Our farm-equipment dealers keep asking for something that sprays small, steep or wet fields where a tractor can't go. They'd sell it to contractors and growers, who run it alone out of a pickup. It's a battery quadcopter that carries 10 litres (10 kg) of spray. We'd build about 1,000 a year, and it has to cost us around €3,000 with the battery, or the dealers have no margin left.

It should cover a 3 to 5 m swath at 3.5 bar, empty the tank in under five minutes, and be able to spray only behind itself, flying forward or backward. We need ten minutes on a pack and 3,100 W in hover with a full tank. Customers already charge one kind of pack, so use that: 12S, 44.4 V, 16 Ah, 200 x 160 x 72 mm, 4.3 kg, swapped without tools. Take-off mass stays under 30 kg, with thrust for twice that day's loaded weight, because of gusts. It must take a 3 g landing with the tank full, and it lives in sun, dust and spray chemicals, so IP54. For the pickup it has to go into 850 x 850 mm and 700 mm high, by hand and without tools, and nothing may swing loose when it's tilted 20 degrees.

We're a normal light-equipment maker: assembly hall, electronics bench, a few CNC mills and lathes, sheet metal, welding and printers. Round us are foundries, forges, extruders, tube benders, composite shops, board houses, coaters, and people who mould plastics and rubber in every usual way, so choose what pays at our numbers.

---

**What 10 litres asks of four rotors**

The mass budget is 15.6 kg dry with the battery. My piece-by-piece estimate runs over it, at 17.1 kg, so I size everything for 27.1 kg at take-off. That is 66 N per rotor in hover and 133 N for twice the weight. I design the arms for 150 N, the estimated full thrust.

**Hover power sets the rotor**

A 30 inch propeller sweeps 0.456 m². At 66 N it pushes air down at 7.7 m/s, so with 75% rotor efficiency the shaft power is 4 x 66 x 7.7 / 0.75 = 2.7 kW. A 24 inch propeller would make a smaller aircraft, but its air moves at 9.6 m/s and the shafts alone take 3.4 kW, over the 3.1 kW limit. So it is 30 x 9 inch folding blades, with the motors 1,500 mm apart on the diagonal. Neighbouring discs clear each other by 299 mm.

**The load hangs from the arms**

At arm height the tank would have four tubes crossing in its middle. I hang it below instead, with the battery in a recess in its top. Leg frames clamp to the arms 203 mm from the centre, crossbars join the legs, and the tank hangs from the crossbars. The plastic shell carries only electronics. The pack's top is 67 mm below the belly, so it lifts 30 mm and slides out over the nose.

The arms are carbon tube, 40 mm outside and 37 mm inside. At the edge of the centre clamp, 150 N x 0.685 m = 103 N m, and over a section modulus of 1,683 mm³ that is 61 MPa. Two milled aluminium halves grip the four tubes. Aluminium rings bonded inside support the tubes under screws and clamps.

**Getting into 850 mm**

Spread, the machine measures 1,149 mm over the motors, so the arms must fold. Folding them down would put each 88 mm motor base onto a leg, which at that height passes about 30 mm beside the arm's line. They fold sideways instead, through 135 degrees about a pivot 356 mm out, and lie along the four sides of the body. The blades fold back over the arms first.

The hinge is also a beam: 150 N x 0.394 m = 59 N m. A sleeve screws across the closed joint on a 50 x 3 mm trapezoidal thread, seats on a 45 degree cone and stays on the arm when opened. Hand tight, it closes the faces with an estimated 1.1 kN, against 0.9 kN in hover. Full thrust asks 2 kN, so there the cone and the sleeve's close bore must take the moment, which is still to be worked out.

No clip holds a folded arm. Nylon washers, kept pressed by a spring washer, give an estimated 2.5 N m of friction, 2 N m after creep. At 20 degrees the arm pulls with 1.6 kg x 9.81 x 0.32 m x sin 20° = 1.7 N m.

**Drives and blades**

Hover takes 680 W at about 2,600 rpm, or 2.5 N m. Full thrust takes about 5.5 N m at 4,000 rpm. The bought outrunner gives 4 N m rated and 6 N m at peak, and turns 100 rpm per volt. That is 4,440 rpm unloaded at 44.4 V, ample for hover but close for full thrust. It runs in two 6901 bearings; the lower one takes the thrust, through a washer under the shaft. The 80 A speed controller sits in the base under the motor, which keeps the phase leads short.

Each 70 g blade pulls with about 2.2 kN at 4,000 rpm. It turns on a 10 mm stainless pin held below by the yoke and above by a strap.

**Tank and spray**

The tank is rotation-moulded HDPE with a 3 mm wall. Blow moulding would be quicker per piece, but at 1,000 a year and this cost aim its tool is hard to pay back. The two-part mould cannot release a filler thread, so a turned neck ring is spin-welded in. The cap's thread is cut on a lathe, because an unscrewing mould does not pay either.

Sleeve nuts pass through the ledges and carry them on 16 mm heads. Tank, liquid, pack and pumps weigh 162 N, so a 3 g landing gives 486 N over 577 mm² = 0.84 MPa on the plastic.

Two diaphragm pumps draw from the sump. One feeds the nose nozzles and the other the tail nozzles, so either pair can spray alone. A nozzle hangs under each motor. Four size 015 tips pass about 2.6 l/min at 3.5 bar. The nozzles are 1.06 m apart, so 110 degree fans cover 3.9 m from 1 m above the crop, once turned across the track; the model has them 45 degrees off.

**Processes for 1,000 a year**

- The 24 rings per aircraft, the motor housings, leg bands and arm retainers are die-cast. Rings and bands have 2 degrees of draft inside, and the bands are then bored to 40.1 mm so that they grip over their full width.
- Cross, leg mounts, yokes and hangers are milled. Hinge halves, blade pins and nozzle rods are turned. Lock sleeves start as ribbed extrusion.
- Legs and crossbars are bent 6063 tube, joined by extruded links and rivets.
- Straps, pump plate and radar bracket are laser-cut.
- Shell and canopy are injection-moulded ASA, 2.4 mm thick, which stands up to sun. Hose clips are moulded nylon; corner guards, skid pads and arm seals are moulded EPDM.

Motors, controllers, blades, pumps, nozzles, fittings, avionics and carbon tubes are bought.

**Leads and hoses through a folding arm**

Two 12 AWG power leads and a signal lead run inside each arm and through a window in the hinge. Four loose turns in the outer tube store 150 mm; folding draws 45 mm and lowering the motor cover another 45 mm. The 8 mm hoses run outside, up the legs and under the arms in clips. A 2.6 mm board in the tail distributes the power.

**Assembly and service**

The inner arms go into the lower cross, and the upper half closes on them. Then come the belly with its electronics, the outer arms and drives, the legs, the flight controller on its plate, the canopy, the complete tank, and last the blades and pack. Four screws release a motor cover, which hangs 50 mm down on its leads so that the plugs can be parted by hand. Pulling the battery plug isolates everything.

**Check against the brief**

- 10 litres: to be tested by filling. About 0.2 litres stay behind at 10 degrees nose down.
- 3,100 W: to be tested, and tight. The 2.7 kW at the shafts leaves 13% for electrical losses, and while spraying the two pumps take up to 120 W of that. If the losses that the makers give for motor and controller exceed the rest, better ones must be chosen.
- Ten minutes: to be tested. 710 Wh x 0.8 / 3.1 kW = 11 minutes.
- Under 30 kg: 27.1 kg estimated, to be weighed.
- Twice the weight in thrust: 4 x 150 / 266 = 2.26 estimated, to be tested. It needs more than the motors' rated torque, so it lasts only seconds. Turning 4,000 rpm takes 40 of the 44.4 V, so the voltage lost in pack and windings must be worked out; too much asks for a motor with more rpm per volt.
- Packed size: met, 743 x 684 mm over the folded blades and about 610 mm high.
- Folding by hand: no tools, but to be tested, since each 55 mm sleeve needs 8 N m; if that's too much, it must get a larger grip. Lifting it alone, 12.8 kg without the pack, is to be tried too. Staying folded at 20 degrees: to be tested, for arms, blades and rotors. Creep eats the arms' margin, and only the pull of the motors' magnets keeps a rotor from turning with both folded blades on one side. The blades pull it round with about 0.07 N m; if the magnets hold less, each arm needs a blade clip.
- Swath: to be tested in the downwash.
- Empty in five minutes: 3.9 minutes by nozzle rating with all four nozzles, to be tested. Missed when only one pair sprays, which takes nearly 8. Size 03 tips must replace the 015: a pair then passes 2 x 0.64 x 30/15 = 2.6 l/min and takes 3.9 minutes, with coarser drops.
- Spraying only behind: met.
- Given pack, swapped without tools: met, with 3 mm clear all round and a hook-and-loop strap.
- 3 g landing: to be tested on the legs. The leg bands' grip varies widely with tube and bore size, so it must first be worked out for the loosest pair, as must the leg tubes' bending.
- IP54: missed on dust. The belly has open 3 mm drain holes and each motor cover a 5 mm one, and the rating allows no opening that a 1 mm wire can enter. The board is to be varnished and the speed controllers are potted instead. Each hinge also leaves a gap behind its sleeve, open through the arm to the belly, and the motor bases' bushes fit loosely round the leads. All eight holes must get rubber plugs, pulled by hand to let water out, and the leads close-fitting bushes in the arms' inner ends and the motor bases, before the rating is tested.
- Sun and spray chemicals: not shown. The tank's HDPE grade has yet to be proved in sun, and the ASA shell, polycarbonate lens, EPDM seals and anodised nozzle rods soaked in the sprays used.
- €3,000: not costed. Parts, tools and labour must be added up before release.

Two more trade-offs are mine. The arms have no fuses, since a blown one would drop the aircraft. But a short there drops it anyway, and a 12 AWG lead can burn behind the pack's fuse, so each arm must get a fuse that only a short blows. And all four drives at peak draw about 270 A through the pack's 250 A slow fuse, which allows that only briefly. If it blows, the aircraft falls, so the controllers must be limited to 60 A each, 240 A in all, and twice the weight tested at that limit.

None of these five changes is in the model that follows. All five must be made before its release.

design.py (build123d, millimetres) builds the pieces and their assembly, and ends with product, the parts list, where each made piece names the folder of its shop programs. Part 1 of 4:

FILE: design.py
"""X410S spraying quadcopter. The nose points to +y; an arm's own frame has x along the arm and z up from its axis."""

import functools
import math
from itertools import accumulate

from build123d import *


# Layout
ARM_Z, MOTOR_R = 530, 750
ARM_ANGLES = (45, 135, 225, 315)
TUBE_D, TUBE_BORE, BOND, PRESS = 40, 37, 0.1, 0.01
TUBE_SEAT = TUBE_D + 0.25  # a bore that is bonded on an arm tube, which is ground to h9
CLEAR, SNUG, RAW_PLAY = {3: 3.4, 4: 4.5}, 3.2, 0.3  # screw holes, and the play on a tube that is left as drawn or rolled
SINK_D, SINK_DEPTH = 6.72, 1.86  # ISO 10642 M3 head
THREAD_ANGLE = 30  # of the trapezoidal threads
SHUT_OFF = 4  # the slope on which a mould's halves shut on each other; the sides of the tail lens and of the belly's arm exits lean with it
DIE_DRAFT = 2  # inside the support rings, leg bands and phase ports, each way from the parting in their middle
X, Y, Z = Vector(1, 0, 0), Vector(0, 1, 0), Vector(0, 0, 1)
CUT = Mode.SUBTRACT

# Centre cross
CROSS_REACH, CROSS_HALF, CROSS_FILLET, CROSS_EYE = 65, 22, 12, 36
CROSS_SPLIT, CROSS_LUG_TOP, CROSS_SHOULDER, CROSS_TOP = 8, 14.5, 15, 24
LUG_AT, LUG_SIDE, LUG_R, LUG_FILLET = 52, 28, 5, 3.2
PIN_AT, DECK_SCREW, BELLY_SCREW_R = 42, (59, 9), 23

# The support rings inside the arm tubes; a jig sets them and pins them through the tube's holes while the glue cures
INNER_START = 32
RING_W, RING_BORE, RING_LUG_W, RING_LUG_R, RING_LEAD, END_RING_AT = 6, 32, 7, 12.5, 0.5, 682
ARM_LEAD_D, SIGNAL_LEAD_D = 4, 2  # 12 AWG, and a thin lead of three cores
SLACK_AT, SLACK_R, SLACK_PITCH, SLACK_TURNS = 470, 11, 44, 4  # the leads' loose turns in the outer tube

# Fold hinge; stations are measured along the arm from the pivot
PIVOT_R, PIVOT_OFF, FOLD = 356, 15, 135
HINGE_D, SPIGOT_D, FACE_AT = 45, 48, 8
LOCK_D, LOCK_PITCH, LOCK_FROM, LOCK_TO = 50, 3, -14, -4  # a stub trapezoidal thread
LOCK_ROOT_D, LOCK_ROOT_W, NUT_BORE, NUT_ROOT_D, NUT_ROOT_W = 48.1, 1.4, 48.3, 50.3, 1.2
INNER_MOUTH, INNER_FLOOR, INNER_SCREWS = -46, -18, -38
OUTER_MOUTH, OUTER_FLOOR, OUTER_SCREWS, SHOULDER_AT = 54, 14, 46, 21
SLOT_H, SLOT_FLOOR, TONGUE_H, TONGUE_R, HINGE_SINK, HINGE_LEAD = 16, -14, 15.7, 7.6, 0.3, 0.6  # fork and tongue under the sleeve
# The pivot screw draws the fork onto the washers with 1.8 kN, which a conical spring washer keeps up: their friction of 2.5 N m holds a folded arm to 30 degrees of tilt
PIVOT_WASHER_D, PIVOT_WASHER_T, WASHER_SEAT_D, WASHER_SEAT_DEPTH = 13, 1, 12.9, 0.85
PIVOT_SPRING_D, PIVOT_SPRING_T, PIVOT_SPRING_H = 9, 1, 1.15  # DIN 6796 M4, 1.3 high when free
NOTCH_R, NOTCH_FILLET, PIVOT_SEAT, PIVOT_HEAD_D, PIVOT_BORE = 7.65, 2.2, 10, 9.5, 4.2
WINDOW_W, WINDOW_H, WINDOW_OFF, WINDOW_R, KNUCKLE_GAP = 25, 11, -4.9, 3.5, 6.4  # the way for the cables, which fold round the smooth knuckle
SLEEVE_D, SLEEVE_RIBS, SLEEVE_RIB_H, SLEEVE_BORE, SLEEVE_LIP_BORE, SLEEVE_TAIL_D = 55, 48, 0.6, 48.1, 45.2, 49
SLEEVE_RELIEF, SLEEVE_CONE, SLEEVE_END, SLEEVE_TRAVEL = 2, 27, 36, 38
# The sleeve seats solid on a 45 degree cone behind the shoulder: greased, 8 N m by hand shuts the faces with 1.1 kN, and hover asks 0.9 kN
SPRING_AT, SPRING_W, SPRING_GROOVE_D, SPRING_GRIP, SPRING_SLIT = 24.5, 3, 47.2, 0.2, 7  # a crimped ring in the sleeve drags on the barrel, so that the thread never runs free
COLLAR_D, COLLAR_FLANGE_D, COLLAR_FLANGE_W = 44.6, 49, 6

# Hose clips
CLIP_W, CLIP_WALL, CLIP_SLIT, CLIP_EAR, CLIP_DROP, HOSE_D = 6, 1.8, 1.2, 3.6, 14, 8
CLIP_NUT_SLOT, CLIP_NUT_RIB = 5.7, 1.5  # the slot in one ear that keeps the nut from turning
ARM_CLIPS, LEG_CLIPS = (260, 453, 609), ((0.14, 1.3), (0.33, 0))

# Shell: the right half of the rim from nose to tail, and beside each point the edge of the canopy's crown
RIM = [(0, 197, 0, 90), (25, 195, 15, 90), (50, 186, 29, 87), (68, 166, 41, 80), (78, 145, 49, 71), (90, 126, 55, 61), (108, 108, 59, 51), (127, 89, 63, 40),
       (140, 68, 66, 29), (135, 48, 69, 17), (126, 22, 73, 3), (123, -5, 77, -13), (127, -38, 82, -38), (138, -67, 87, -65), (147, -87, 90, -85), (141, -105, 92, -100),
       (123, -123, 90, -113), (104, -142, 80, -120), (85, -165, 65, -122), (62, -187, 46, -122), (31, -197, 23, -122), (0, -198, 0, -122)]
SHOULDER_H = [21, 21, 22, 24, 27, 30, 32, 32, 31, 30, 29, 29, 29, 30, 32, 34, 35, 35, 35, 35, 35, 35]
BELLY_SCOOP = [42, 40, 34, 26, 16, 12, 11, 11, 12, 18, 28, 32, 28, 18, 12, 11, 11, 11, 11, 11, 11, 11]
BELLY_RISE = [15, 15, 13, 8, 3, 0, 0, 0, 0, 2, 7, 9, 7, 2, 0, 0, 0, 0, 0, 0, 0, 0]
CROWN_H, CROWN_SLOPE, BELLY, SHELL_WALL = 67, 0.135, -35, 2.4
EXIT_R = {45: 153, 135: 153, 225: 174, 315: 174}
SEAL_BORE, SEAL_D, SEAL_L, SEAL_FLANGE_D, SEAL_FLANGE_W = 38.5, 47, 7, 55, 4
WELLS = [(s * x, y) for x, y in ((44, 172), (124, 66), (128, -77), (58, -173)) for s in (1, -1)]
WELL_D, WELL_BORE, WELL_TOP, BOSS_D, PILOT_D = 12, 8, 14, 6.6, 2.4
RETAINER_BACK, RETAINER_SIDE, RETAINER_FOOT, RETAINER_WALL = 13, 27, 3, 2.5
LENS_W, LENS_TOP, LENS_BACK, SLIT_X, SLIT_W, SLIT_TOP = 50, -16, -185, 35, 3, -5
LENS_BAR_X, LENS_BAR_W, LENS_BAR_DEPTH = 7, 1.6, 0.6
LENS_TAB = (8, 2, 3)  # the lens is gated on a tab inside, clear of the shell's floor
SHELL_FILLET = SHELL_WALL / 2  # in the corners between walls
DRAINS, BELLY_DRAIN_D = [(x, y) for x in (-25, 25) for y in (-62, 62)], 3
VENT_X, VENT_Y, VENT_L, VENT_W, VENT_PITCH, VENT_COUNT = 20, 112, 30, 2.4, 5.6, 6
POWER_EXIT, POWER_EXIT_L, POWER_EXIT_W, PUMP_PORT, PUMP_PORT_D, USB_AT, USB_HOLE = (74, -112), 24, 13, (-76, 19), 12, (36, -170), (9, 14)
TAIL_NOTCH_W, TAIL_NOTCH_TOP, TAIL_NOTCH_TURN, PANEL_Y, PANEL = 13, -22, 22, -136, (104, 36, 6)
RIB_T, RIB_TOP, PLUG_GRIP = 1.4, -25, 0.3
PLUG_FLANGE, PLUG_FLANGE_T, PLUG_WALL, BEAD_LAND, BEAD_H, POWER_BEAD, USB_BEAD = 2.5, 1.6, 2.2, 0.6, 2.4, 1.2, 0.6  # each rubber plug has a bead that snaps out behind the wall
LEAD_EXIT, GROMMET_HOLE = (-POWER_EXIT[0], POWER_EXIT[1]), 8
CLAMP_TOP, CLAMP_H, CLAMP_WALL, CLAMP_SEAT_D, CLAMP_SCREW_Y, CLAMP_FOOT = -19.5, 9, 3, 7.6, 15.5, (-13, -9)  # two jaws over the grommet squeeze the battery leads by a tenth
LAP_LIP, LAP_PLAY, LAP_W, LAP_H = 1.1, 0.2, 0.9, 2.8  # the canopy laps a tongue on the lower shell's rim

# Decks and avionics
DECK_T, DECK_HALF, SHIELD_HALF, SHIELD_POST, STANDOFF_H = 2, 62, 56, 50, 20
BOARD_Z, BOARD_T, BOARD_WIDE, BOARD_NARROW, BOARD_Y, BOARD_L = -17, 2.6, 116, 62, -157, 80
BOARD_HOLES = [(s * x, y) for x, y in ((49, 6), (24, 73)) for s in (1, -1)]
NOSE_Z, NOSE_WIDE, NOSE_NARROW, NOSE_Y, NOSE_L = -17, 116, 54, 78, 82
SOCKETS = {"large": [(-32, 23), (0, 23), (32, 23), (-24, 39), (24, 39)], "small": [(-18, 55), (-8, 55), (8, 55), (18, 55)]}
XT90, XT90_GRIP, XT90_PITCH, XT90_HOLE = (21, 10.4, 20), 10, 10.9, 5.2
ARM_SOCKETS, SPARE_SOCKET = (4, 3, 0, 2), 1
BATTERY_PADS, BATTERY_HOLE, BATTERY_LEAD_D, BATTERY_LEAD_PITCH = [(-14, 8.5), (14, 8.5)], 6.2, 8.5, 11  # 6 AWG
DECK_EYE, DECK_EYE_D, CONTROLLER, CONTROLLER_Y = (0, -9), 20, (66, 40, 16), 24
NOSE_HOLES = [(s * x, y) for x, y in ((20, 7), (48, 75)) for s in (1, -1)]
POWER_MODULE_Y, RECEIVER_AT, COMPASS_AT = 28, (-17, 64), (23, 71)  # the compass lies in the nose, far from the power leads

# Drive unit; heights are measured from the arm's axis
BASE_D, BASE_TOP, BASE_BOTTOM, BASE_WALL, COVER_D, COVER_FOOT_D, COVER_BOTTOM, COVER_WALL = 88, 6, -16, 3, 85, 77, -23, 3
SOCKET_FROM, SOCKET_END, SOCKET_D, SOCKET_GAP = -87, -48, 46, 0.5
SOCKET_EARS, SOCKET_EAR_SIDE, SOCKET_EAR_D, SOCKET_EAR_H, SOCKET_WEB_T, BASE_BEVEL = (-81, -56), 26, 8, 6, 2.5, 2
MOTOR_BOLTS_D, BASE_EYE, COVER_SCREW_R, WIRE_PORT_D, WIRE_PORT_Z, PHASE_PORT_R, PHASE_PORT_ANGLE, LAMP_X, LAMP_PORT_D = 40, 22, 35, 13, -8, 32.5, 105, -30, 6
PHASE_SLOT_L, PHASE_SLOT_W = 22, 12  # the motor's plug passes through this port, and a slit bush then closes it round the leads
COVER_DRAIN_X, COVER_DRAIN_D = 31, 5  # water that follows the leads into the base runs out through the cover's floor
# All leads plug into the speed controller, by hand, while the cover that carries it hangs COVER_DROP under the base
BULLET, SIGNAL_PLUG, PHASE_PLUG, PHASE_GRIP = (8, 5.5, 20), (6, 3.5, 14), (17, 8, 14), 10  # shroud, pin and length; width, thickness and length of the socket
TERMINAL_X, BULLET_SIDE, BULLET_Z, SIGNAL_PLUG_Z, PHASE_SOCKET_AT, PHASE_PITCH, COVER_DROP = -11, 4.5, -10, -3.5, (-17, -27, -9), 5.5, 50
BELL_D, BELL_BOTTOM, BELL_TOP, STATOR_D, STATOR_H, SHAFT_D = 88, 8, 43, 81, 20, 12 + PRESS
YOKE_BOLTS_D, YOKE_HUB_D, YOKE_W, YOKE_PAD, YOKE_UNDER, YOKE_TOP, YOKE_POST = 23, 38, 18, 4, 45.5, 51, (21, 30.5)
YOKE_BORE, BELL_SPIGOT_D, BELL_SPIGOT_H = 12, 11.98, 3.5  # the propeller's pilot
BLADE_PIVOT, BLADE_ROOT_D, BLADE_ROOT_T, WASHER_T, STRAP_T, BLADE_FOLD, PROP_PITCH = 40, 18, 8, 0.8, 3, 95, 229
# A blade pulls with 2.2 kN at 4000 rpm. It turns on a plain steel pin that yoke and strap both carry, and the bolt clamps the strap solid on the pin's shoulder
BLADE_BOLT, BLADE_BORE, STRAP_EYE, PIN_PRESS, PIN_PLAY, PIN_SPIGOT_PLAY = 6, 10, 8, 0.03, 0.1, 0.04
PIN_FLANGE_D, PIN_FLANGE_T, PIN_SPIGOT_H, PIN_TAPPED = 14, 2, 2.7, 14
BLADE_WASHER_BORE, BLADE_WASHER_D, WAVE_T, WAVE_H = 10.2, 16, 0.2, 0.8  # a wave washer keeps the blade's friction as the PTFE wears
BLADE_ROWS = [(56, 16, 8, 7), (76, 23, 10, 6.6), (100, 48, 16, 6.2), (130, 74, 21, 5.6), (165, 72, 21, 5), (205, 63, 19, 4.4), (245, 54, 17, 3.9), (285, 45, 15, 3.3), (325, 36, 12, 2.7), (358, 28, 9, 2.2), (381, 18, 4, 1.6)]  # radius, chord, its part ahead of the pivot, thickness
BLADE_CONING = 0.024
STUB_D, STUB_BOTTOM, STUB_BOLT_Z, ROD_D, ROD_BOTTOM, ROD_PORT_Z = 20, -46, -37, 18, -111, -94
STUB_BORE, STUB_DRILLED, ROD_TOP, ROD_SPIGOT_D, ROD_PASSAGE, ROD_DRILLED = 13.2, -27, -28, 13, 4, -89
NOZZLE_THREAD_L, NIPPLE_THREAD_L = 9, 6.5  # M10 x 1 and M6
ROD_FLAT, ROD_FLAT_L, NIPPLE_SEAL_BORE, NIPPLE_SEAL_D, NIPPLE_SEAL_T = 7, 12, 6.7, 11, 1  # the nipple seats on a bonded seal on a milled flat
# The nozzle's stud seals in the rod's mouth at any angle, by an O-ring on a plain neck (the diameters of ISO 6149 M10 x 1), and its upper flange is the lock nut
NOZZLE_NECK_D, NOZZLE_SEAL, NOZZLE_SEAT_D, NOZZLE_SEAT_DEPTH, NOZZLE_NUT_H, NOZZLE_ADJUST = 8.4, (8.1, 1.6), 11, 2.2, 7, 1
NOZZLE_D, NOZZLE_FLANGE, NOZZLE_FLANGE_T, NOZZLE_FLANGE_PITCH = 17, 22, 2, 9
NOZZLE_VALVE_Z, NOZZLE_CAP_Z, NOZZLE_TIP_Z = -152, -172, -199

# Legs
LEG_R, LEG_D, LEG_WALL, LEG_BEND_R, KNEE_Z = 203, 19, 1.5, 48, 436
SKID_X, SKID_Y, SKID_Z = 255, 315, 15.5
MOUNT_L, MOUNT_W, MOUNT_TOP, MOUNT_NECK, MOUNT_D, MOUNT_BOTTOM, MOUNT_FLOOR, MOUNT_BOLT_Z = 24, 16, -17, -32, 25, -56, -35, -46
BAND_W, BAND_WALL, BAND_EAR, BAND_GAP, BAND_PITCH, BAND_BOLT_Z, BAND_PLAY = 6, 2.5, 4.5, 0.5, 17, -26, 0.1
BAND_CORED = TUBE_D - 0.6  # the eye is cast with draft and then bored, so that it grips the tube over its whole width
BAR_D, BAR_BEND_R, BAR_Z, LINK_PITCH, LINK_H, LINK_WALL, RIVET_HOLE = 16, 36, 400, 27, 26, 2.5, 3.3
GUARD_W, GUARD_BACK, GUARD_LIP, GUARD_RUN, PAD_Y, PAD_L, PAD_MOUTH = 34, 14, 11, 10, 160, 22, 14
HANGER_W, HANGER_FLANGE, HANGER_TOP_HALF, HANGER_WEB_HALF, HANGER_FOOT_HALF, HANGER_BOLT_Y, HANGER_FEET = 18, 5, 33, 22, 46, 28.5, (-40, 40)
HANGER_HEAD, HANGER_EYES = 8, ((-14, 8), (0, 12), (14, 8))
SPACER_D, SPACER_L, SPACER_SEAT = 7, 14, -5.5  # it stands on the crossbar's lower wall, so that the bolt cannot crush the tube

# Tank: each lobe is a front, a side and a plan outline, the front and the plan as their right halves
TANK_WALL, TANK_BLEND, TANK_TOP, TANK_BOTTOM, LEDGE_TOP, RECESS_FLOOR, SUMP_FLOOR = 3, 1.5, 382, 234, 361, 354, 222
TANK_BODY = ([(92, TANK_BOTTOM), (131, 286), (131, 368), (124, TANK_TOP)], [(-108, TANK_BOTTOM), (122, TANK_BOTTOM), (163, 292), (163, 360), (136, TANK_TOP), (-140, TANK_TOP), (-140, 270)], [(117, -140), (131, -126), (131, 134), (110, 163)], 8)
TANK_KEELS = ([(116, 238), (126, 258), (126, 300)], [(-36, 238), (36, 238), (86, 300), (-86, 300)], None, 6)
LEDGE_X, LEDGE_BOTTOM = 163, 341
TANK_LEDGE = ([(112, LEDGE_BOTTOM), (LEDGE_X, LEDGE_BOTTOM), (LEDGE_X, LEDGE_TOP), (112, LEDGE_TOP)], [(-120, LEDGE_BOTTOM), (120, LEDGE_BOTTOM), (120, LEDGE_TOP), (-120, LEDGE_TOP)], [(112, -116), (LEDGE_X, -94), (LEDGE_X, 94), (112, 116)], 5)
TANK_BROW = ([(66, 272), (66, 371)], [(136, 272), (154, 272), (171, 296), (171, 358), (164, 371), (136, 371)], None, 6)
TANK_CHEEK = ([(96, 265), (121, 290), (121, 376), (76, 376), (76, 282)], [(-116, 265), (-116, 376), (-147, 376), (-147, 286), (-135, 265)], None, 6)
TANK_NOSE_CHEEK = ([(103, 264), (121, 288), (121, 367), (80, 367), (80, 294)], [(120, 264), (148, 264), (168, 291), (168, 361), (161, 367), (120, 367)], [(80, 120), (121, 120), (121, 160), (114, 168), (80, 168)], 6)
TANK_THROAT = ([(49, 270), (49, 378)], [(-222, 322), (-170, 288), (-122, 282), (-122, 378), (-222, 378)], None, 8)
TANK_RECESS = ([(83, RECESS_FLOOR), (92, 410)], [(-98, RECESS_FLOOR), (108, RECESS_FLOOR), (117, 410), (-107, 410)], None, 6)
TANK_SADDLE = ([(84, 374), (93, 410)], [(90, 374), (200, 374), (200, 410), (90, 410)], None, 5)
TANK_NOTCH = ([(36, 360), (42, 410)], [(90, 360), (200, 360), (200, 410), (90, 410)], None, 5)
TANK_SUMP = ([(24, SUMP_FLOOR), (32, 246)], [(-64, SUMP_FLOOR), (14, SUMP_FLOOR), (26, 246), (-72, 246)], None, 6)
TANK_APRON = ([(58, 263), (58, 374)], [(-120, 263), (-120, 374), (-147, 374), (-147, 272), (-139, 263)], None, 5)  # it runs up beside the neck to leave the mould
FLUTE_W, FLUTE_DEPTH, FLUTE_FOOT, FLUTE_Y = 46, 6, 362, 48
NECK_AT, NECK_TILT, NECK_D, NECK_BORE, NECK_RING_H, NECK_MOUTH, CHIN_AT, CHIN_SLOPE, CHIN_R = (0, -228, 419), 7, 106, 85, 20, 88, (0, -195, 301), 31, 12
CREASE_DROP, CREASE_R, CREASE_DEPTH, CREASE_SHIFT = 10, 4, 1.2, 1.6  # the groove round the neck's back
CAP_D, CAP_H, CAP_WALL, CAP_SCALLOPS, CAP_EMBOSS = 115, 22, 3, 12, 0.8
GASKET_D, GASKET_T, GASKET_SEAT, AIR_VALVE_D = 104.3, 2.5, 2, 6  # the gasket is a light press in its pocket
UMBRELLA_D, UMBRELLA_LIFT, AIR_BEAD_D, AIR_FLUTE_D = 11, 0.3, 7.2, 1.6  # air enters by the valve's duckbill, and leaves along its fluted stem and under its umbrella
LIP_BEAD_D, LIP_BEAD_CREST, LIP_BEAD_ROOT, LIP_BEAD_H = 92, 0.5, 1.9, 1.2  # a narrow bead on the neck squeezes it by a fifth with 280 N, which 7 N m on the cap gives
# The filler's coarse trapezoidal thread shuts in under two turns; it is cut, since an unscrewing mould does not pay at this number
CAP_PITCH, CAP_RELIEF, CAP_THREAD_TOP, CAP_THREAD_FOOT, CAP_BORE, CAP_ROOT_D, CAP_ROOT_W = 6, 0.8, -3.5, -14, 104, 107.6, 2.8
NECK_THREAD_D, NECK_ROOT_D, NECK_ROOT_W = 107, 103.4, 2.8
THREAD_RUN_OUT = 1.2  # the cap's thread runs into its relief, and the neck's into its foot, over a chamfer that leaves no feather edge
# The tank hangs on sleeve nuts that pass right through its ledges, in moulded tubes, and carry them from below; the outer holes are for bolting it straight to a crossbar
LEDGE_HOLES, LEDGE_HOLE_D = (*HANGER_FEET, -64, 64), 8.5
LEDGE_NUT_D, LEDGE_NUT_HEAD_D, LEDGE_NUT_HEAD_T, LEDGE_NUT_THREAD_L = 8, 16, 1.8, 17
SHRINK_SLOT = 3  # what is bolted to the tank has slots of this travel, which point the way that the moulding shrinks
# The inserts for pumps, radar and strap cut their own thread, 0.75 deep, in blind bosses, so that the wetted wall is unbroken
INSERT_D, INSERT_PITCH, INSERT_PILOT_D, INSERT_FLANGE_D, INSERT_FLANGE_T, INSERT_L, INSERT_POCKET = 7, 2.5, 5.5, 9, 1, 9, 10
OUTLET_AT, OUTLET_D, OUTLET_DROP, RETURNS, RETURN_D, RETURN_H = (0, -45), 16, 32, ((-82, -125), (-62, -125)), 8, 30
DRAIN_D, DRAIN_PITCH, DRAIN_THREAD_L, RETURN_BOSS_H, RETURN_STEM_D, RETURN_STEM_IN = 14, 1.5, 6, 12, 6, 9
BATTERY, BATTERY_Y, BATTERY_PAD, BELT_W, BELT_T, BUCKLE_X, BUCKLE_SCREW_Y = (160, 200, 72), 5, (110, 150, 2, 3), 38, 1.5, 110, 30  # two 6S 16 Ah blocks of 190 x 76 x 65 in a thin case

# Under the tank
PLATE_T, PUMP_Y, PUMP_Z, PUMP_FROM, PUMP_HEAD_L, PUMP_L, PUMP_D, PUMP_FOOT_T = 4, 64, 198, 6, 56, 96, 42, 4
PLATE_BOLTS, PUMP_BOLTS = [(x, y) for x in (-68, 68) for y in (40, 88)], [(x, y) for x in (14, 46) for y in (-29, 29)]
RISER_AT, RISER_TOP, RISER_BOTTOM = (43, 166), 270, 202
BRACKET_T, BRACKET_W, BRACKET_BOLTS, BRACKET_HEEL, RADAR, RADAR_TILT = 2, 50, [(x, y) for x in (-16, 16) for y in (-77, -98)], -202, (62, 20, 60), 17
METER, METER_Y, METER_INLET_Y, METER_OUTLET_Y = (66, 42, 24), -160, -11, 8
ELBOW_D, ELBOW_DROP, ELBOW_REACH = 14, 11, 18  # the meter's outlet for the nose, which passes a slot in the bracket

# Sizes that follow from these
OUTER_START, OUTER_END = PIVOT_R + OUTER_FLOOR, MOTOR_R + SOCKET_END
LEG_XY = LEG_R / math.sqrt(2)
BAR_Y = LEG_XY - LINK_PITCH
LINK_TOP = ARM_Z + MOUNT_BOTTOM
LEG_PATH = [Vector(LEG_XY, -LEG_XY, ARM_Z + MOUNT_FLOOR), Vector(LEG_XY, -LEG_XY, KNEE_Z), Vector(SKID_X, -SKID_Y, SKID_Z),
            Vector(SKID_X, SKID_Y, SKID_Z), Vector(LEG_XY, LEG_XY, KNEE_Z), Vector(LEG_XY, LEG_XY, ARM_Z + MOUNT_FLOOR)]
BAR_PATH = [Vector(0, -BAR_Y, LINK_TOP), Vector(0, -BAR_Y, BAR_Z), Vector(0, BAR_Y, BAR_Z), Vector(0, BAR_Y, LINK_TOP)]
HANGER_H = BAR_Z - BAR_D / 2 - LEDGE_TOP
PLATE_TOP = TANK_BOTTOM - INSERT_FLANGE_T
COVER_FLOOR, PHASE_PORT = COVER_BOTTOM + COVER_WALL, Rot(0, 0, PHASE_PORT_ANGLE) * Pos(PHASE_PORT_R, 0, 0)
PHASE_SOCKET = Plane(PHASE_SOCKET_AT, Z, X).location
NOZZLE_NECK = (ROD_BOTTOM + NOZZLE_SEAT_DEPTH + NOZZLE_ADJUST / 2, ROD_BOTTOM - NOZZLE_ADJUST / 2)
NOZZLE_SHOULDER = ROD_BOTTOM - NOZZLE_NUT_H - NOZZLE_ADJUST
SLEEVE_TURNS = SLEEVE_TRAVEL / LOCK_PITCH * 360
STRAP_Z = YOKE_TOP + WAVE_H + BLADE_ROOT_T + 2 * WASHER_T
BLADE_Z = STRAP_Z - WASHER_T - BLADE_ROOT_T / 2
SEAT_END, SLEEVE_SEAT, SLEEVE_LIP = (SHOULDER_AT + (SPIGOT_D - d) / 2 for d in (HINGE_D, SLEEVE_BORE, SLEEVE_LIP_BORE))
INNER_RINGS, OUTER_RINGS = (PIN_AT, LEG_R - BAND_PITCH / 2, LEG_R + BAND_PITCH / 2, PIVOT_R + INNER_SCREWS), (PIVOT_R + OUTER_SCREWS, END_RING_AT)
# Where each thread's groove starts; screwed tight, a nut stands off the middle of its backlash, so that the loaded flanks bear
FLANK = math.tan(math.radians(THREAD_ANGLE / 2))
LOCK_FIRST, NECK_FIRST = LOCK_FROM - 2, -NECK_RING_H - CAP_PITCH
NUT_FIRST = LOCK_FIRST - LOCK_PITCH + (LOCK_ROOT_W + NUT_ROOT_W + (NUT_ROOT_D - LOCK_ROOT_D) * FLANK) / 2
CAP_FIRST = NECK_FIRST + CAP_PITCH + (NECK_ROOT_W + CAP_ROOT_W + (CAP_ROOT_D - NECK_ROOT_D) * FLANK) / 2 - 0.02
FLOOR_TOP = BELLY + SHELL_WALL
NECK = Plane(NECK_AT, X, Z.rotate(Axis.X, NECK_TILT))
NECK_SEAT, NECK_SPIGOT = NECK.offset(-NECK_RING_H), NECK_MOUTH - 0.2


def polar(r, angle, z=0):
    return Vector(r, 0, z).rotate(Axis.Z, angle)


def around(r, count, start=0, z=0):
    return [polar(r, start + 360 * k / count, z) for k in range(count)]


def both_sides(half):
    """A right half, from bottom to top, and its mirror image."""
    return [*half, *((-p[0], *p[1:]) for p in reversed(half) if p[0])]


def outline(points, plane=Plane.XY):
    """A closed polygon; a third number rounds that corner."""
    with BuildSketch() as sketch:
        turn = sum(a[0] * b[1] - a[1] * b[0] for a, b in zip(points, [*points[1:], points[0]]))
        Polygon(*[p[:2] for p in (points if turn > 0 else points[::-1])], align=None)
        for p in points:
            if len(p) > 2:
                fillet(sketch.vertices().sort_by_distance((p[0], p[1], 0))[0], p[2])
    return plane * sketch.sketch


def rod(d, start, way, length, mode=Mode.ADD, end_d=None):
    plane = Plane(start, z_dir=way)
    add(Solid.make_cone(d / 2, end_d / 2, length, plane) if end_d else Solid.make_cylinder(d / 2, length, plane), mode=mode)


def hole(d, start, way, length, end_d=None):
    rod(d, start, way, length, CUT, end_d)


def sunk_hole(start, way, length, sink=0.0):
    """A clearance hole for an M3 countersunk screw whose head lies sink under start."""
    hole(SINK_D + 2 * sink, start, way, sink + (SINK_D - CLEAR[3]) / 2, CLEAR[3])
    hole(CLEAR[3], start, way, length)


def brick(x0, x1, y0, y1, z0, z1, mode=Mode.ADD):
    add(Solid.make_box(x1 - x0, y1 - y0, z1 - z0, Plane((x0, y0, z0))), mode=mode)


def turned(profile, axis=Axis.Z, mode=Mode.ADD):
    """Revolves rows of (diameter, station) about X or Z."""
    points = [(s, d / 2, *r) if axis == Axis.X else (d / 2, s, *r) for d, s, *r in profile]
    revolve(outline(points, Plane.XZ), axis, mode=mode)


def thread_grooves(plane, pitch, root_d, root_w, depth, first, turns):
    """The turns of a right-hand trapezoidal thread's groove about a plane's z, which opens outward (depth over 0) or inward and crosses the plane's x at first."""
    r, flare = root_d / 2, abs(depth) * FLANK
    with BuildPart() as turn:
        section = outline([(r, -root_w / 2), (r, root_w / 2), (r + depth, root_w / 2 + flare), (r + depth, -root_w / 2 - flare)], Plane.XZ)
        sweep(section, Edge.make_helix(pitch, pitch, r), is_frenet=True)
    return [plane.offset(first + k * pitch) * turn.part for k in range(turns)]


def shrink_slots(points, centre, thickness):
    """Slots for M4 screws into the tank, each on the line to the middle of the pattern."""
    with BuildSketch() as slots:
        for x, y in points:
            with Locations((x, y)):
                SlotCenterToCenter(SHRINK_SLOT, CLEAR[4], rotation=math.degrees(math.atan2(y - centre[1], x - centre[0])))
    extrude(slots.sketch, thickness, mode=CUT)


def blend(builder, shape, radius, mode=Mode.ADD):
    """Adds or cuts a shape and rounds the seam."""
    before = builder.part
    add(shape, mode=mode)
    fillet(new_edges(before, shape, combined=builder.part).sort_by_distance((300, -700, 0)), radius)


def die_cores(opening, width):
    """The two drafted cores that form an opening along X, and meet on its outline in the middle of the piece."""
    with BuildPart() as cores:
        extrude(opening, width / 2, dir=X)
        draft(cores.faces().filter_by(Plane.YZ, reverse=True), Plane.YZ, -DIE_DRAFT)
        mirror(about=Plane.YZ)
    return cores.part


def bent_tube(points, d, radius):
    with BuildPart() as tube:
        with BuildLine() as path:
            FilletPolyline(*points, radius=radius)
        with BuildSketch(Plane(points[0], z_dir=points[1] - points[0])):
            Circle(d / 2)
            Circle(d / 2 - LEG_WALL, mode=CUT)
        sweep(path=path.wire())
    return tube.part


# Shell

def skin(controls, wall, eased=False):
    """A smooth solid through rings that round off the control rings (right halves, nose to tail); with wall, the room inside it. Eased, the room keeps a radius where the outside bends tighter than the wall is thick."""
    def whole(half):
        return [*half, *(Vector(-p.X, p.Y, p.Z) for p in half[-2:0:-1])]

    def ring_at(u, wall=0.0):
        k = min(int(u), spans - 1)
        t, columns = u - k, list(zip(*controls[k:k + 3]))
        ring = whole([a * ((1 - t) ** 2 / 2) + b * (0.5 + t * (1 - t)) + c * (t * t / 2) for a, b, c in columns])
        across = whole([(b - a) * (1 - t) + (c - b) * t if u else Z * up for a, b, c in columns])
        along = [(ring[(i + 1) % len(ring)] - p).normalized() + (p - ring[i - 1]).normalized() for i, p in enumerate(ring)]
        return [p + a.cross(b).normalized() * (wall * up) for p, a, b in zip(ring, along, across)]

    spans, up = len(controls) - 2, math.copysign(1, controls[-1][0].Z)
    rim = ring_at(0)
    knots = [0, *accumulate((b - a).length for a, b in zip(rim, [*rim[1:], rim[0]]))]
    steps = 6 if eased else 4
    rings = [ring_at(k / steps, wall) for k in range(steps * spans + 1)]
    if eased:
        rings[2 * steps:4 * steps] = [[(a + b + c) / 3 for a, b, c in zip(*rings[k - 1:k + 2])] for k in range(2 * steps, 4 * steps)]
    body = Solid.make_loft([Wire([Edge.make_spline(ring, periodic=True, parameters=knots)]) for ring in rings])
    return body.split(Plane.XY.offset(-up * bool(wall)), Keep.TOP if up > 0 else Keep.BOTTOM)


def rim_ring(insets, heights):
    """The rim drawn in by so much at each point, and lifted."""
    rim = [Vector(x, y) for x, y, *_ in RIM]
    ends = [Vector(-rim[1].X, rim[1].Y), *rim, Vector(-rim[-2].X, rim[-2].Y)]
    return [p + (b - a).normalized().cross(Z) * d + Z * z for a, p, b, d, z in zip(ends, rim, ends[2:], insets, heights)]


@functools.cache
def canopy_body(wall=0.0):
    def crown(shrink):
        return [Vector(x * shrink, y * shrink, CROWN_H + CROWN_SLOPE * y * shrink) for *_, x, y in RIM]

    level = [rim_ring([0.03 * z] * len(RIM), [z] * len(RIM)) for z in (-16, -5)]
    sides = [rim_ring([0.03 * s * f for s in SHOULDER_H], [s * f for s in SHOULDER_H]) for f in (0.22, 0.6, 1)]
    slope = [[a + (b - a) * f + Z * (lift * (b.Z - a.Z)) for a, b in zip(sides[-1], crown(1))] for f, lift in ((0.2, 0.07), (0.48, 0.08), (0.76, 0.05))]
    return skin([*level, *sides, *slope, crown(1), crown(0.86), crown(0.72)], wall)


@functools.cache
def belly_body(wall=0.0):
    level = [rim_ring([-0.03 * z] * len(RIM), [z] * len(RIM)) for z in (14, 4)]
    sides = [rim_ring([-0.03 * (BELLY + r) * f for r in BELLY_RISE], [(BELLY + r) * f for r in BELLY_RISE]) for f in (0.25, 0.62, 1)]
    floor = [rim_ring([s + extra for s in BELLY_SCOOP], [BELLY] * len(RIM)) for extra in (2, 9)]
    return skin([*level, *sides, *floor], wall, eased=wall == SHELL_WALL)


def arm_exits():
    return [Solid.make_cylinder(SEAL_D / 2, 24, Plane(polar(r - 12, a), z_dir=polar(1, a))) for a, r in EXIT_R.items()]


def belly_exits():
    """The arm exits of the lower shell: half rounds whose sides lean out to the rim."""
    with BuildPart() as cutter:
        with BuildSketch(Plane.YZ.offset(-8)):
            with BuildLine():
                side = polar(SEAL_D / 2, -SHUT_OFF)
                top = side + polar(2 * LAP_H, 90 - SHUT_OFF)
                ThreePointArc(side, (0, -SEAL_D / 2), (-side.X, side.Y))
                Polyline(side, top, (-top.X, top.Y), (-side.X, side.Y))
            make_face()
        extrude(amount=20)
        split(bisect_by=Plane((12, 0, 0), z_dir=X.rotate(Axis.Y, SHUT_OFF)), keep=Keep.BOTTOM)
    return [Rot(0, 0, a) * Pos(r, 0, 0) * cutter.part.solid() for a, r in EXIT_R.items()]


def retainer_feet():
    return [Vector(r - RETAINER_BACK, s * RETAINER_SIDE).rotate(Axis.Z, a) for a, r in EXIT_R.items() for s in (1, -1)]


def clamp_feet():
    return [Vector(*LEAD_EXIT) + Vector(*CLAMP_FOOT) * s for s in (1, -1)]


def lens_window(play=0.0):
    """The tail lens's window, open to the belly."""
    half, lean = LENS_W / 2 - play, math.tan(math.radians(SHUT_OFF)) * (LENS_TOP - BELLY + 2) / 2
    with BuildPart() as window:
        extrude(outline(both_sides([(half + lean, BELLY - 2), (half - lean, LENS_TOP - play)]), Plane.XZ.offset(play - LENS_BACK)), 45)
    return window.part


def rim_lap(inset, height):
    """All that lies so far inside the rim, up to a height."""
    return Solid.extrude(canopy_body(inset).faces().sort_by(Axis.Z)[0], Z * (height + 1))


def tail_notches(wall=0.0):
    """The recesses that open the tail's two screw wells to the outside, and the blind slits beside the lens; with wall, their housings."""
    notches = []
    for x in (SLIT_X, -SLIT_X):
        with BuildSketch(Plane.XY.offset(BELLY - 1)) as plan:
            with Locations((x, LENS_BACK - 12)):
                RectangleRounded(SLIT_W + 1.2 + 2 * wall, 28 + 2 * wall, 1.9 + wall)
        notches.append(Solid.extrude_taper(plan.sketch.face(), Z * (SLIT_TOP + wall - BELLY + 1), 1.1))
    for x, y in WELLS[-2:]:
        with BuildSketch(Plane.XY.offset(BELLY - 1)) as plan:
            with Locations(Pos(x, y) * Rot(0, 0, math.copysign(TAIL_NOTCH_TURN, x)) * Pos(0, -14)):
                RectangleRounded(TAIL_NOTCH_W + 2 * wall, 28 + TAIL_NOTCH_W + 2 * wall, 2 + wall)
        notches.append(Solid.extrude_taper(plan.sketch.face(), Z * (TAIL_NOTCH_TOP + wall - BELLY + 1), 1.5))
    return [notch.fillet(SHELL_FILLET + wall, notch.faces().sort_by(Axis.Z)[-1].edges()) for notch in notches]


def belly_pockets():
    """The wells of the canopy's screws, and the counterbores of those that hold the shell to the cross."""
    return [*(Solid.make_cone(WELL_BORE / 2 + 0.5, WELL_BORE / 2, WELL_TOP - SHELL_WALL - BELLY + 1, Plane((x, y, BELLY - 1))) for x, y in WELLS),
            *(Solid.make_cone(3.5, 3.3, -CROSS_TOP - 3 - BELLY, Plane(p)) for p in around(BELLY_SCREW_R, 4, 0, BELLY))]


def pilot(start, way, length):
    """A drafted hole for a 2.9 tapping screw."""
    hole(PILOT_D, start, way, length, PILOT_D - 0.02 * length)


def make_canopy():
    with BuildPart() as bosses:
        for x, y in WELLS:
            rod(BOSS_D, (x, y, WELL_TOP), Z, 45, end_d=BOSS_D + 1)
            pilot((x, y, WELL_TOP), Z, 45)
        add(canopy_body(SHELL_WALL / 2), mode=Mode.INTERSECT)
    with BuildPart() as canopy:
        add(canopy_body())
        add(canopy_body(SHELL_WALL), mode=CUT)
        add(rim_lap(LAP_LIP, LAP_H + LAP_PLAY), mode=CUT)
        add(bosses.part)
        add(arm_exits(), mode=CUT)
    return canopy.part


def make_lower_shell():
    posts = [(p, -CROSS_TOP) for p in around(BELLY_SCREW_R, 4)]
    bosses = [*((Vector(x, BOARD_Y + y), BOARD_Z) for x, y in BOARD_HOLES), *((Vector(x, NOSE_Y + y), NOSE_Z) for x, y in NOSE_HOLES), *((p, 0) for p in retainer_feet()),
              *((p, CLAMP_TOP - CLAMP_WALL) for p in clamp_feet())]
    with BuildPart() as inside:
        with BuildSketch(Plane.XY.offset(RIB_TOP)):
            with Locations((0, -38), (0, 0), (0, 38)):
                Rectangle(300, RIB_T)
            Rectangle(2 * BELLY_SCREW_R + 20, 100, mode=CUT)
            with Locations((60, 0), (-60, 0)):
                Rectangle(RIB_T, 170)
            with Locations((0, 70), (0, -56)):
                Rectangle(120, RIB_T)
        extrude(amount=BELLY - RIB_TOP, taper=-0.6)
        for p, top in posts:
            rod(11, (p.X, p.Y, BELLY), Z, top - BELLY, end_d=10.4)
        for p, top in bosses:
            rod(BOSS_D + 0.8, (p.X, p.Y, BELLY), Z, top - BELLY, end_d=BOSS_D)
            pilot((p.X, p.Y, top), -Z, 26)
        for x, y in WELLS:
            rod(WELL_D + 1, (x, y, BELLY), Z, -BELLY, end_d=WELL_D + 0.25)
        add(belly_body(SHELL_WALL / 2), mode=Mode.INTERSECT)
    with BuildPart() as room:
        add(belly_body(SHELL_WALL))
        for housing in tail_notches(SHELL_WALL):
            blend(room, housing, SHELL_FILLET, CUT)
    with BuildPart() as shell:
        add(belly_body())
        add(room.part, mode=CUT)
        add(inside.part)
        add(rim_lap(LAP_LIP + LAP_PLAY, LAP_H) - rim_lap(LAP_LIP + LAP_PLAY + LAP_W, LAP_H))
        add([Solid.make_cone(WELL_D / 2 + 0.125, WELL_D / 2, WELL_TOP, Plane((x, y, 0))) for x, y in WELLS])
        add([*belly_exits(), *belly_pockets(), lens_window().solid()], mode=CUT)
        add(tail_notches(), mode=CUT)
        with BuildSketch(Plane.XY.offset(BELLY - 1)):
            with Locations((0, PANEL_Y)):
                RectangleRounded(*PANEL)
        extrude(amount=1.5, mode=CUT)
        add([Solid.make_cylinder(1.6, 5, Plane((x, y, WELL_TOP - 4))) for x, y in WELLS], mode=CUT)
        add([Solid.make_cylinder(CLEAR[3] / 2, 12, Plane((p.X, p.Y, BELLY))) for p, _ in posts], mode=CUT)
        with BuildSketch(Plane.XY.offset(BELLY - 1)):
            with Locations((VENT_X, VENT_Y), (-VENT_X, VENT_Y)):
                with GridLocations(VENT_PITCH, 0, VENT_COUNT, 1):
                    SlotOverall(VENT_L, VENT_W, rotation=90)
            with Locations(POWER_EXIT, LEAD_EXIT):
                SlotOverall(POWER_EXIT_L, POWER_EXIT_W, rotation=90)
            with Locations(PUMP_PORT):
                Circle(PUMP_PORT_D / 2)
            with Locations(USB_AT):
                RectangleRounded(*USB_HOLE, 1.5)
            with Locations(*DRAINS):
                Circle(BELLY_DRAIN_D / 2)
        extrude(amount=SHELL_WALL + 2, mode=CUT)
    return shell.part


def lens_bars():
    """The two grooves that part the lens into three panes."""
    with BuildPart() as bars:
        for x in (LENS_BAR_X, -LENS_BAR_X):
            brick(x - LENS_BAR_W / 2, x + LENS_BAR_W / 2, LENS_BACK - 20, LENS_BACK - 4, BELLY - 1, LENS_TOP)
        add(belly_body(LENS_BAR_DEPTH), mode=CUT)
    return bars.part


def make_tail_lens():
    width, thick, height = LENS_TAB
    with BuildPart() as lens:
        add(belly_body())
        add(belly_body(SHELL_WALL), mode=CUT)
        brick(-width / 2, width / 2, LENS_BACK - BOND - thick, LENS_BACK, FLOOR_TOP - 1, FLOOR_TOP + height)
        add(lens_window(BOND), mode=Mode.INTERSECT)
        add(lens_bars(), mode=CUT)
    return lens.part


def make_vent_membrane():
    with BuildPart() as membrane:
        with BuildSketch():
            RectangleRounded(2 * VENT_X + VENT_COUNT * VENT_PITCH + 4, VENT_L + 8, 4)
        extrude(amount=0.3)
    return membrane.part

# Tank

def lobe(front, side, plan, radius, grow=0.0, mirrored=True):
    """The solid that three outlines have in common, with every edge rounded, and grown all round."""
    whole = both_sides if mirrored else list
    views = [outline(whole(front), Plane.XZ), outline(side, Plane.YZ), *([outline(whole(plan))] if plan else [])]
    with BuildPart() as core:
        for k, view in enumerate(views):
            extrude(Face(view.face().outer_wire().offset_2d(-radius, Kind.INTERSECTION)), 500, both=True, mode=Mode.INTERSECT if k else Mode.ADD)
        offset(amount=radius + grow)
    return core.part


def tank_flutes(wall):
    """The flutes that stiffen the recess's side walls and its tail wall."""
    (_, (_, top)), half = TANK_RECESS[0], FLUTE_W / 2
    (side_low, side_high), (tail_low, *_, tail_high) = ([p[0] for p in view] for view in TANK_RECESS[:2])
    across = lambda mid: [(mid - half, FLUTE_FOOT), (mid + half, FLUTE_FOOT), (mid + half + 4, top), (mid - half - 4, top)]
    sides = [lobe([(side_low + FLUTE_DEPTH, FLUTE_FOOT), (side_high + FLUTE_DEPTH, top)], across(BATTERY_Y + s * FLUTE_Y), None, 5, wall) for s in (1, -1)]
    return [*sides, lobe(across(0), [(tail_low - FLUTE_DEPTH, FLUTE_FOOT), (-80, FLUTE_FOOT), (-80, top), (tail_high - FLUTE_DEPTH, top)], None, 5, wall, mirrored=False)]


def mould_pins(wall):
    """The inserts' pockets and the ledges' holes; with wall, the bosses and tubes that the melt lays round the mould's pins."""
    d = INSERT_PILOT_D + 2 * wall
    with BuildPart() as pocket:
        turned([(0, 1), (d, 1), (d, -INSERT_POCKET - wall, *([wall] if wall else [])), (0, -INSERT_POCKET - wall)])
    return [*(Plane(at, z_dir=way) * pocket.part.solid() for at, way in tank_inserts()),
            *(Solid.make_cylinder(LEDGE_HOLE_D / 2 + wall, LEDGE_TOP - LEDGE_BOTTOM, Plane((s * LEG_XY, y, LEDGE_BOTTOM))) for s in (1, -1) for y in LEDGE_HOLES)]


@functools.cache
def tank_body(wall=0.0):
    with BuildPart() as neck:
        rod(NECK_D - 2 * wall, NECK_SEAT.origin - NECK.z_dir * wall, -NECK.z_dir, 200)
        split(bisect_by=Plane(CHIN_AT, z_dir=Z.rotate(Axis.X, -CHIN_SLOPE)).offset(wall))
        fillet(neck.faces().sort_by(Axis.Z)[0].edges(), CHIN_R - wall)
    with BuildPart() as spout:
        add(lobe(*TANK_THROAT, -wall))
        blend(spout, neck.part, 2 * TANK_BLEND + wall)
        crease = Plane(NECK_SEAT.from_local_coords((0, CREASE_SHIFT, -CREASE_DROP)), NECK.y_dir, NECK.z_dir)
        add(Solid.make_torus(NECK_D / 2 + CREASE_SHIFT - CREASE_DEPTH + CREASE_R, CREASE_R + wall, crease), mode=CUT)
    with BuildPart() as tank:
        add(lobe(*TANK_BODY, -wall))
        add(lobe(*TANK_RECESS, wall), mode=CUT)
        rim = tank.faces().filter_by(Plane.XY).sort_by(Axis.Z)[-1].inner_wires()[0]
        fillet(rim.edges(), 6 - wall)
        for flute in tank_flutes(wall):
            blend(tank, flute, 3.5 - wall, CUT)
        ledge, cheek, nose_cheek = (lobe(*views, -wall, mirrored=False) for views in (TANK_LEDGE, TANK_CHEEK, TANK_NOSE_CHEEK))
        for part in (lobe(*TANK_KEELS, -wall), ledge, ledge.mirror(Plane.YZ), lobe(*TANK_BROW, -wall), cheek, cheek.mirror(Plane.YZ), nose_cheek, nose_cheek.mirror(Plane.YZ),
                     lobe(*TANK_SUMP, -wall), lobe(*TANK_APRON, -wall), spout.part):
            blend(tank, part, TANK_BLEND + wall)
        for views in (TANK_SADDLE, TANK_NOTCH):
            blend(tank, lobe(*views, wall), 3.5 - wall, CUT)
        add(mould_pins(wall), mode=CUT)
    return tank.part


def tank_inserts():
    """Where each insert sits in the tank's wall, and the way its flange faces."""
    under = [((x, y, TANK_BOTTOM), -Z) for x, y in (*PLATE_BOLTS, *BRACKET_BOLTS)]
    rails = [((s * BUCKLE_X, BATTERY_Y + y, TANK_TOP), Z) for s in (1, -1) for y in (-BUCKLE_SCREW_Y, BUCKLE_SCREW_Y)]
    return [*under, *rails]


def tank_holes():
    return [(OUTLET_D, (*OUTLET_AT, SUMP_FLOOR), -Z), *((RETURN_D, (*p, TANK_TOP), Z) for p in RETURNS), (NECK_MOUTH, NECK_SEAT.origin, NECK.z_dir)]


def make_tank():
    with BuildPart() as tank:
        add(tank_body())
        add(tank_body(TANK_WALL), mode=CUT)
        add([Solid.make_cylinder(d / 2, TANK_WALL + 1, Plane(at, z_dir=-way)) for d, at, way in tank_holes()], mode=CUT)
    return tank.part


def lip_rows(side):
    """The neck's lip from the crest of its bead outward (1) or inward (-1)."""
    return [(LIP_BEAD_D + side * LIP_BEAD_CREST, 0), (LIP_BEAD_D + side * LIP_BEAD_ROOT, -LIP_BEAD_H), (NECK_ROOT_D - 0.4 if side > 0 else NECK_BORE, -LIP_BEAD_H)]


def make_neck_ring():
    """The filler's thread, spin-welded into the tank's mouth, since the tank's two-part mould cannot release it"""
    seat = -NECK_RING_H
    with BuildPart() as neck:
        turned([*lip_rows(-1)[::-1], *lip_rows(1), (NECK_ROOT_D - 0.4, CAP_THREAD_TOP + 0.5), (NECK_THREAD_D, CAP_THREAD_TOP - 0.5), (NECK_THREAD_D, seat + THREAD_RUN_OUT), (NECK_ROOT_D - 0.4, seat),
                (NECK_SPIGOT, seat), (NECK_SPIGOT, seat - TANK_WALL), (NECK_BORE, seat - TANK_WALL)])
        for groove in thread_grooves(Plane.XY, CAP_PITCH, NECK_ROOT_D, NECK_ROOT_W, 2.2, NECK_FIRST, 5):
            add(groove, mode=CUT)
    return neck.part


def filler_cap_blank():
    top = GASKET_SEAT + CAP_WALL
    with BuildPart() as cap:
        with BuildSketch(Plane.XY.offset(top - CAP_H)):
            Circle(CAP_D / 2)
            with PolarLocations(CAP_D / 2 + 13.5, CAP_SCALLOPS, 15):
                Circle(15, mode=CUT)
        extrude(amount=CAP_H, taper=1)
        turned([(0, top - CAP_H), (CAP_D + 2, top - CAP_H), (CAP_D + 2, top - 5), (CAP_D - 8, top), (0, top)], mode=Mode.INTERSECT)
        turned([(0, GASKET_SEAT), (CAP_BORE - 0.7, GASKET_SEAT), (CAP_BORE - 0.4, CAP_THREAD_FOOT), (CAP_ROOT_D - 0.4, CAP_THREAD_FOOT - 1), (CAP_ROOT_D - 0.3, top - CAP_H), (0, top - CAP_H)], mode=CUT)
        with BuildSketch(Plane.XY.offset(top)):
            Circle(CAP_D / 2 - 10)
            Circle(14, mode=CUT)
            with PolarLocations(30, 3, 30):
                Rectangle(40, 14, mode=CUT)
            Circle(6)
        extrude(amount=-CAP_EMBOSS, mode=CUT)
    return cap.part


def make_filler_cap():
    with BuildPart() as cap:
        add(filler_cap_blank())
        turned([(0, GASKET_SEAT), (CAP_BORE, GASKET_SEAT), (CAP_BORE, CAP_RELIEF), (CAP_ROOT_D, CAP_RELIEF), (CAP_ROOT_D, CAP_THREAD_TOP), (CAP_BORE, CAP_THREAD_TOP - THREAD_RUN_OUT),
                (CAP_BORE, CAP_THREAD_FOOT + 0.5), (CAP_ROOT_D + 0.2, CAP_THREAD_FOOT - 0.5), (CAP_ROOT_D + 0.2, -CAP_H), (0, -CAP_H)], mode=CUT)
        with BuildPart(mode=CUT):
            add(thread_grooves(Plane.XY, CAP_PITCH, CAP_ROOT_D - 0.04, CAP_ROOT_W, -2.2, CAP_FIRST, 3))
            split(bisect_by=Plane.XY.offset(CAP_THREAD_TOP + 1), keep=Keep.BOTTOM)
        hole(AIR_VALVE_D, Z * GASKET_SEAT, Z, CAP_WALL)
    return cap.part


# Centre cross and arms

def cross_plan(reach):
    corner = [(reach, -CROSS_HALF), (reach, CROSS_HALF), (CROSS_HALF, CROSS_HALF, CROSS_FILLET)]
    return outline([(c * x - s * y, s * x + c * y, *r) for c, s in ((1, 0), (0, 1), (-1, 0), (0, -1)) for x, y, *r in corner])


def cross_lugs():
    return [Vector(LUG_AT, s * LUG_SIDE).rotate(Axis.Z, a) for a in range(0, 360, 90) for s in (1, -1)]


def cross_half():
    with BuildPart() as half:
        extrude(Plane.XY.offset(CROSS_SHOULDER) * cross_plan(CROSS_REACH + 20), CROSS_TOP - CROSS_SHOULDER, taper=45)
        brick(-CROSS_REACH, CROSS_REACH, -CROSS_REACH, CROSS_REACH, 0, CROSS_TOP, Mode.INTERSECT)
        extrude(Plane.XY.offset(CROSS_SPLIT) * cross_plan(CROSS_REACH), CROSS_SHOULDER - CROSS_SPLIT)
        with BuildSketch(Plane.XY.offset(CROSS_SPLIT)) as lugs:
            add(cross_plan(CROSS_REACH))
            with PolarLocations(LUG_AT, 4):
                SlotCenterToCenter(2 * LUG_SIDE, 2 * LUG_R, rotation=90)
            fillet([v for v in lugs.vertices() if abs(abs(max(abs(v.X), abs(v.Y)) - LUG_AT) - LUG_R) < 0.01 and abs(min(abs(v.X), abs(v.Y)) - CROSS_HALF) < 0.01], LUG_FILLET)
        extrude(amount=CROSS_LUG_TOP - CROSS_SPLIT)
        for way in (X, Y):
            hole(TUBE_D, way * -CROSS_REACH, way, 2 * CROSS_REACH)
        hole(CROSS_EYE, (0, 0, 0), Z, CROSS_TOP)
    return half.part


def make_upper_cross():
    with BuildPart() as half:
        add(cross_half())
        for p in cross_lugs():
            hole(CLEAR[4], p, Z, CROSS_TOP)
        for a in range(0, 360, 90):
            sunk_hole(polar(PIN_AT, a, CROSS_TOP), -Z, 6)
            hole(3, Vector(*DECK_SCREW, CROSS_TOP).rotate(Axis.Z, a), -Z, 9)
    return half.part


def make_lower_cross():
    with BuildPart() as half:
        add(cross_half())
        for p in cross_lugs():
            hole(4, p, Z, CROSS_TOP)
        for p in around(BELLY_SCREW_R, 4, 45):
            hole(3, p, Z, CROSS_TOP)
    return half.part


RADIAL = (Z, Y, -Z, -Y)


def arm_tube(start, end, top_hole, cross_holes):
    with BuildPart() as tube:
        turned([(TUBE_BORE, start), (TUBE_D, start), (TUBE_D, end), (TUBE_BORE, end)], Axis.X)
        for at, way in ((top_hole, Z), *((cross_holes, way) for way in RADIAL)):
            hole(CLEAR[3], (at, 0, 0), way, TUBE_D)
    return tube.part


def make_inner_tube():
    return arm_tube(INNER_START, PIVOT_R + INNER_FLOOR, PIN_AT, PIVOT_R + INNER_SCREWS)


def make_outer_tube():
    return arm_tube(OUTER_START, OUTER_END, END_RING_AT, PIVOT_R + OUTER_SCREWS)


def support_ring_blank():
    with BuildPart() as ring:
        with BuildSketch(Plane.YZ):
            Circle((TUBE_BORE - RAW_PLAY) / 2)
        extrude(amount=RING_W / 2, both=True)
        chamfer(ring.edges().filter_by(GeomType.CIRCLE), RING_LEAD)
        with BuildSketch(Plane.YZ) as eye:
            Circle(RING_BORE / 2)
            with PolarLocations(RING_LUG_R + 4, 4):
                RectangleRounded(8, RING_LUG_W, 1, mode=CUT)
        add(die_cores(eye.sketch, RING_W), mode=CUT)
    return ring.part


def make_support_ring():
    with BuildPart() as ring:
        add(support_ring_blank())
        for way in RADIAL:
            hole(3, (0, 0, 0), way, TUBE_D)
    return ring.part


def hinge_window():
    with BuildSketch(Plane.YZ) as window:
        with Locations((WINDOW_OFF, 0)):
            RectangleRounded(WINDOW_W, WINDOW_H, WINDOW_R)
    return window.sketch


def fold_notch():
    """The room that the outer half swings through, in plan."""
    def pivot(r, angle, along=0):
        p = Vector(0, PIVOT_OFF) + polar(r, angle) + polar(along, angle + 90)
        return p.X, p.Y

    with BuildSketch() as notch:
        add(outline([(NOTCH_R, PIVOT_OFF), (0, PIVOT_OFF), pivot(NOTCH_R, FOLD), (*pivot(NOTCH_R, FOLD, NOTCH_R), NOTCH_FILLET), pivot(30, FOLD, NOTCH_R), (12, 40), (12, PIVOT_OFF - 4.4)]))
        with Locations((0, PIVOT_OFF)):
            Circle(NOTCH_R, mode=CUT)
    return notch.sketch


def make_inner_hinge():
    bore, half = TUBE_SEAT, SLOT_H / 2
    with BuildPart() as hinge:
        turned([(bore + 1, INNER_MOUTH), (HINGE_D - 1, INNER_MOUTH), (HINGE_D, INNER_MOUTH + 0.5), (HINGE_D, LOCK_FROM), (LOCK_D, LOCK_FROM), (LOCK_D, LOCK_TO - 1), (SPIGOT_D, LOCK_TO),
                (SPIGOT_D, FACE_AT - 0.5), (SPIGOT_D - 1, FACE_AT), (0, FACE_AT), (0, INNER_FLOOR), (bore, INNER_FLOOR), (bore, INNER_MOUTH + 0.5)], Axis.X)
        for groove in thread_grooves(Plane.YZ, LOCK_PITCH, LOCK_ROOT_D, LOCK_ROOT_W, 1.3, LOCK_FIRST, 5):
            add(groove, mode=CUT)
        slot = [(SLOT_FLOOR, half), (FACE_AT - HINGE_LEAD, half), (FACE_AT + 1, half + HINGE_LEAD + 1)]
        extrude(outline([*slot, *((x, -z) for x, z in reversed(slot))], Plane.XZ), LOCK_D, both=True, mode=CUT)
        extrude(hinge_window(), INNER_FLOOR, mode=CUT)
        extrude(fold_notch(), LOCK_D, both=True, mode=CUT)
        hole(PIVOT_HEAD_D, (0, PIVOT_OFF, PIVOT_SEAT), Z, LOCK_D)
        hole(PIVOT_BORE, (0, PIVOT_OFF, 0), Z, LOCK_D)
        hole(4, (0, PIVOT_OFF, 0), -Z, LOCK_D)
        for way in RADIAL:
            sunk_hole(X * INNER_SCREWS + way * (HINGE_D / 2), -way, 5, HINGE_SINK)
    return hinge.part


def tongue_trim():
    """What is cut from the outer half's pivot side, in plan: the knuckle is round from the flat side to the cable window."""
    edge, low = PIVOT_OFF + TONGUE_R, PIVOT_OFF - TONGUE_R - KNUCKLE_GAP
    with BuildSketch() as trim:
        add(outline([(-12, low), (0, low), (0, edge), (SEAT_END + 1, edge), (SEAT_END + 1, 30), (-12, 30)]))
        with Locations((0, low + KNUCKLE_GAP / 2)):
            Circle(KNUCKLE_GAP / 2)
        with Locations((0, PIVOT_OFF)):
            Circle(TONGUE_R, mode=CUT)
    return trim.sketch


def make_outer_hinge():
    bore = TUBE_SEAT
    with BuildPart() as hinge:
        turned([(0, -TONGUE_R), (HINGE_D - 0.5, -TONGUE_R), (HINGE_D - 0.5, FACE_AT), (SPIGOT_D, FACE_AT + 1.7), (SPIGOT_D, SHOULDER_AT), (HINGE_D, SEAT_END), (HINGE_D, OUTER_MOUTH - 0.5), (HINGE_D - 1, OUTER_MOUTH),
                (bore + 1, OUTER_MOUTH), (bore, OUTER_MOUTH - 0.5), (bore, OUTER_FLOOR), (0, OUTER_FLOOR)], Axis.X)
        for low, high in ((TONGUE_H / 2, LOCK_D), (-LOCK_D, -TONGUE_H / 2)):
            brick(-TONGUE_R, FACE_AT, -LOCK_D, LOCK_D, low, high, CUT)
        extrude(hinge_window(), OUTER_FLOOR, both=True, mode=CUT)
        extrude(tongue_trim(), LOCK_D, both=True, mode=CUT)
        hole(PIVOT_BORE, (0, PIVOT_OFF, -TONGUE_H), Z, 2 * TONGUE_H)
        for s in (1, -1):
            hole(WASHER_SEAT_D, (0, PIVOT_OFF, s * TONGUE_H / 2), Z * -s, WASHER_SEAT_DEPTH)
        for way in RADIAL:
            sunk_hole(X * OUTER_SCREWS + way * (HINGE_D / 2), -way, 5, HINGE_SINK)
    return hinge.part


def sleeve_section():
    step = 360 / SLEEVE_RIBS
    points = [polar(SLEEVE_D / 2 - low * SLEEVE_RIB_H, step * (k + f)) for k in range(SLEEVE_RIBS) for f, low in ((0, 0), (0.4, 0), (0.55, 1), (0.85, 1))]
    return [(p.X, p.Y) for p in points]
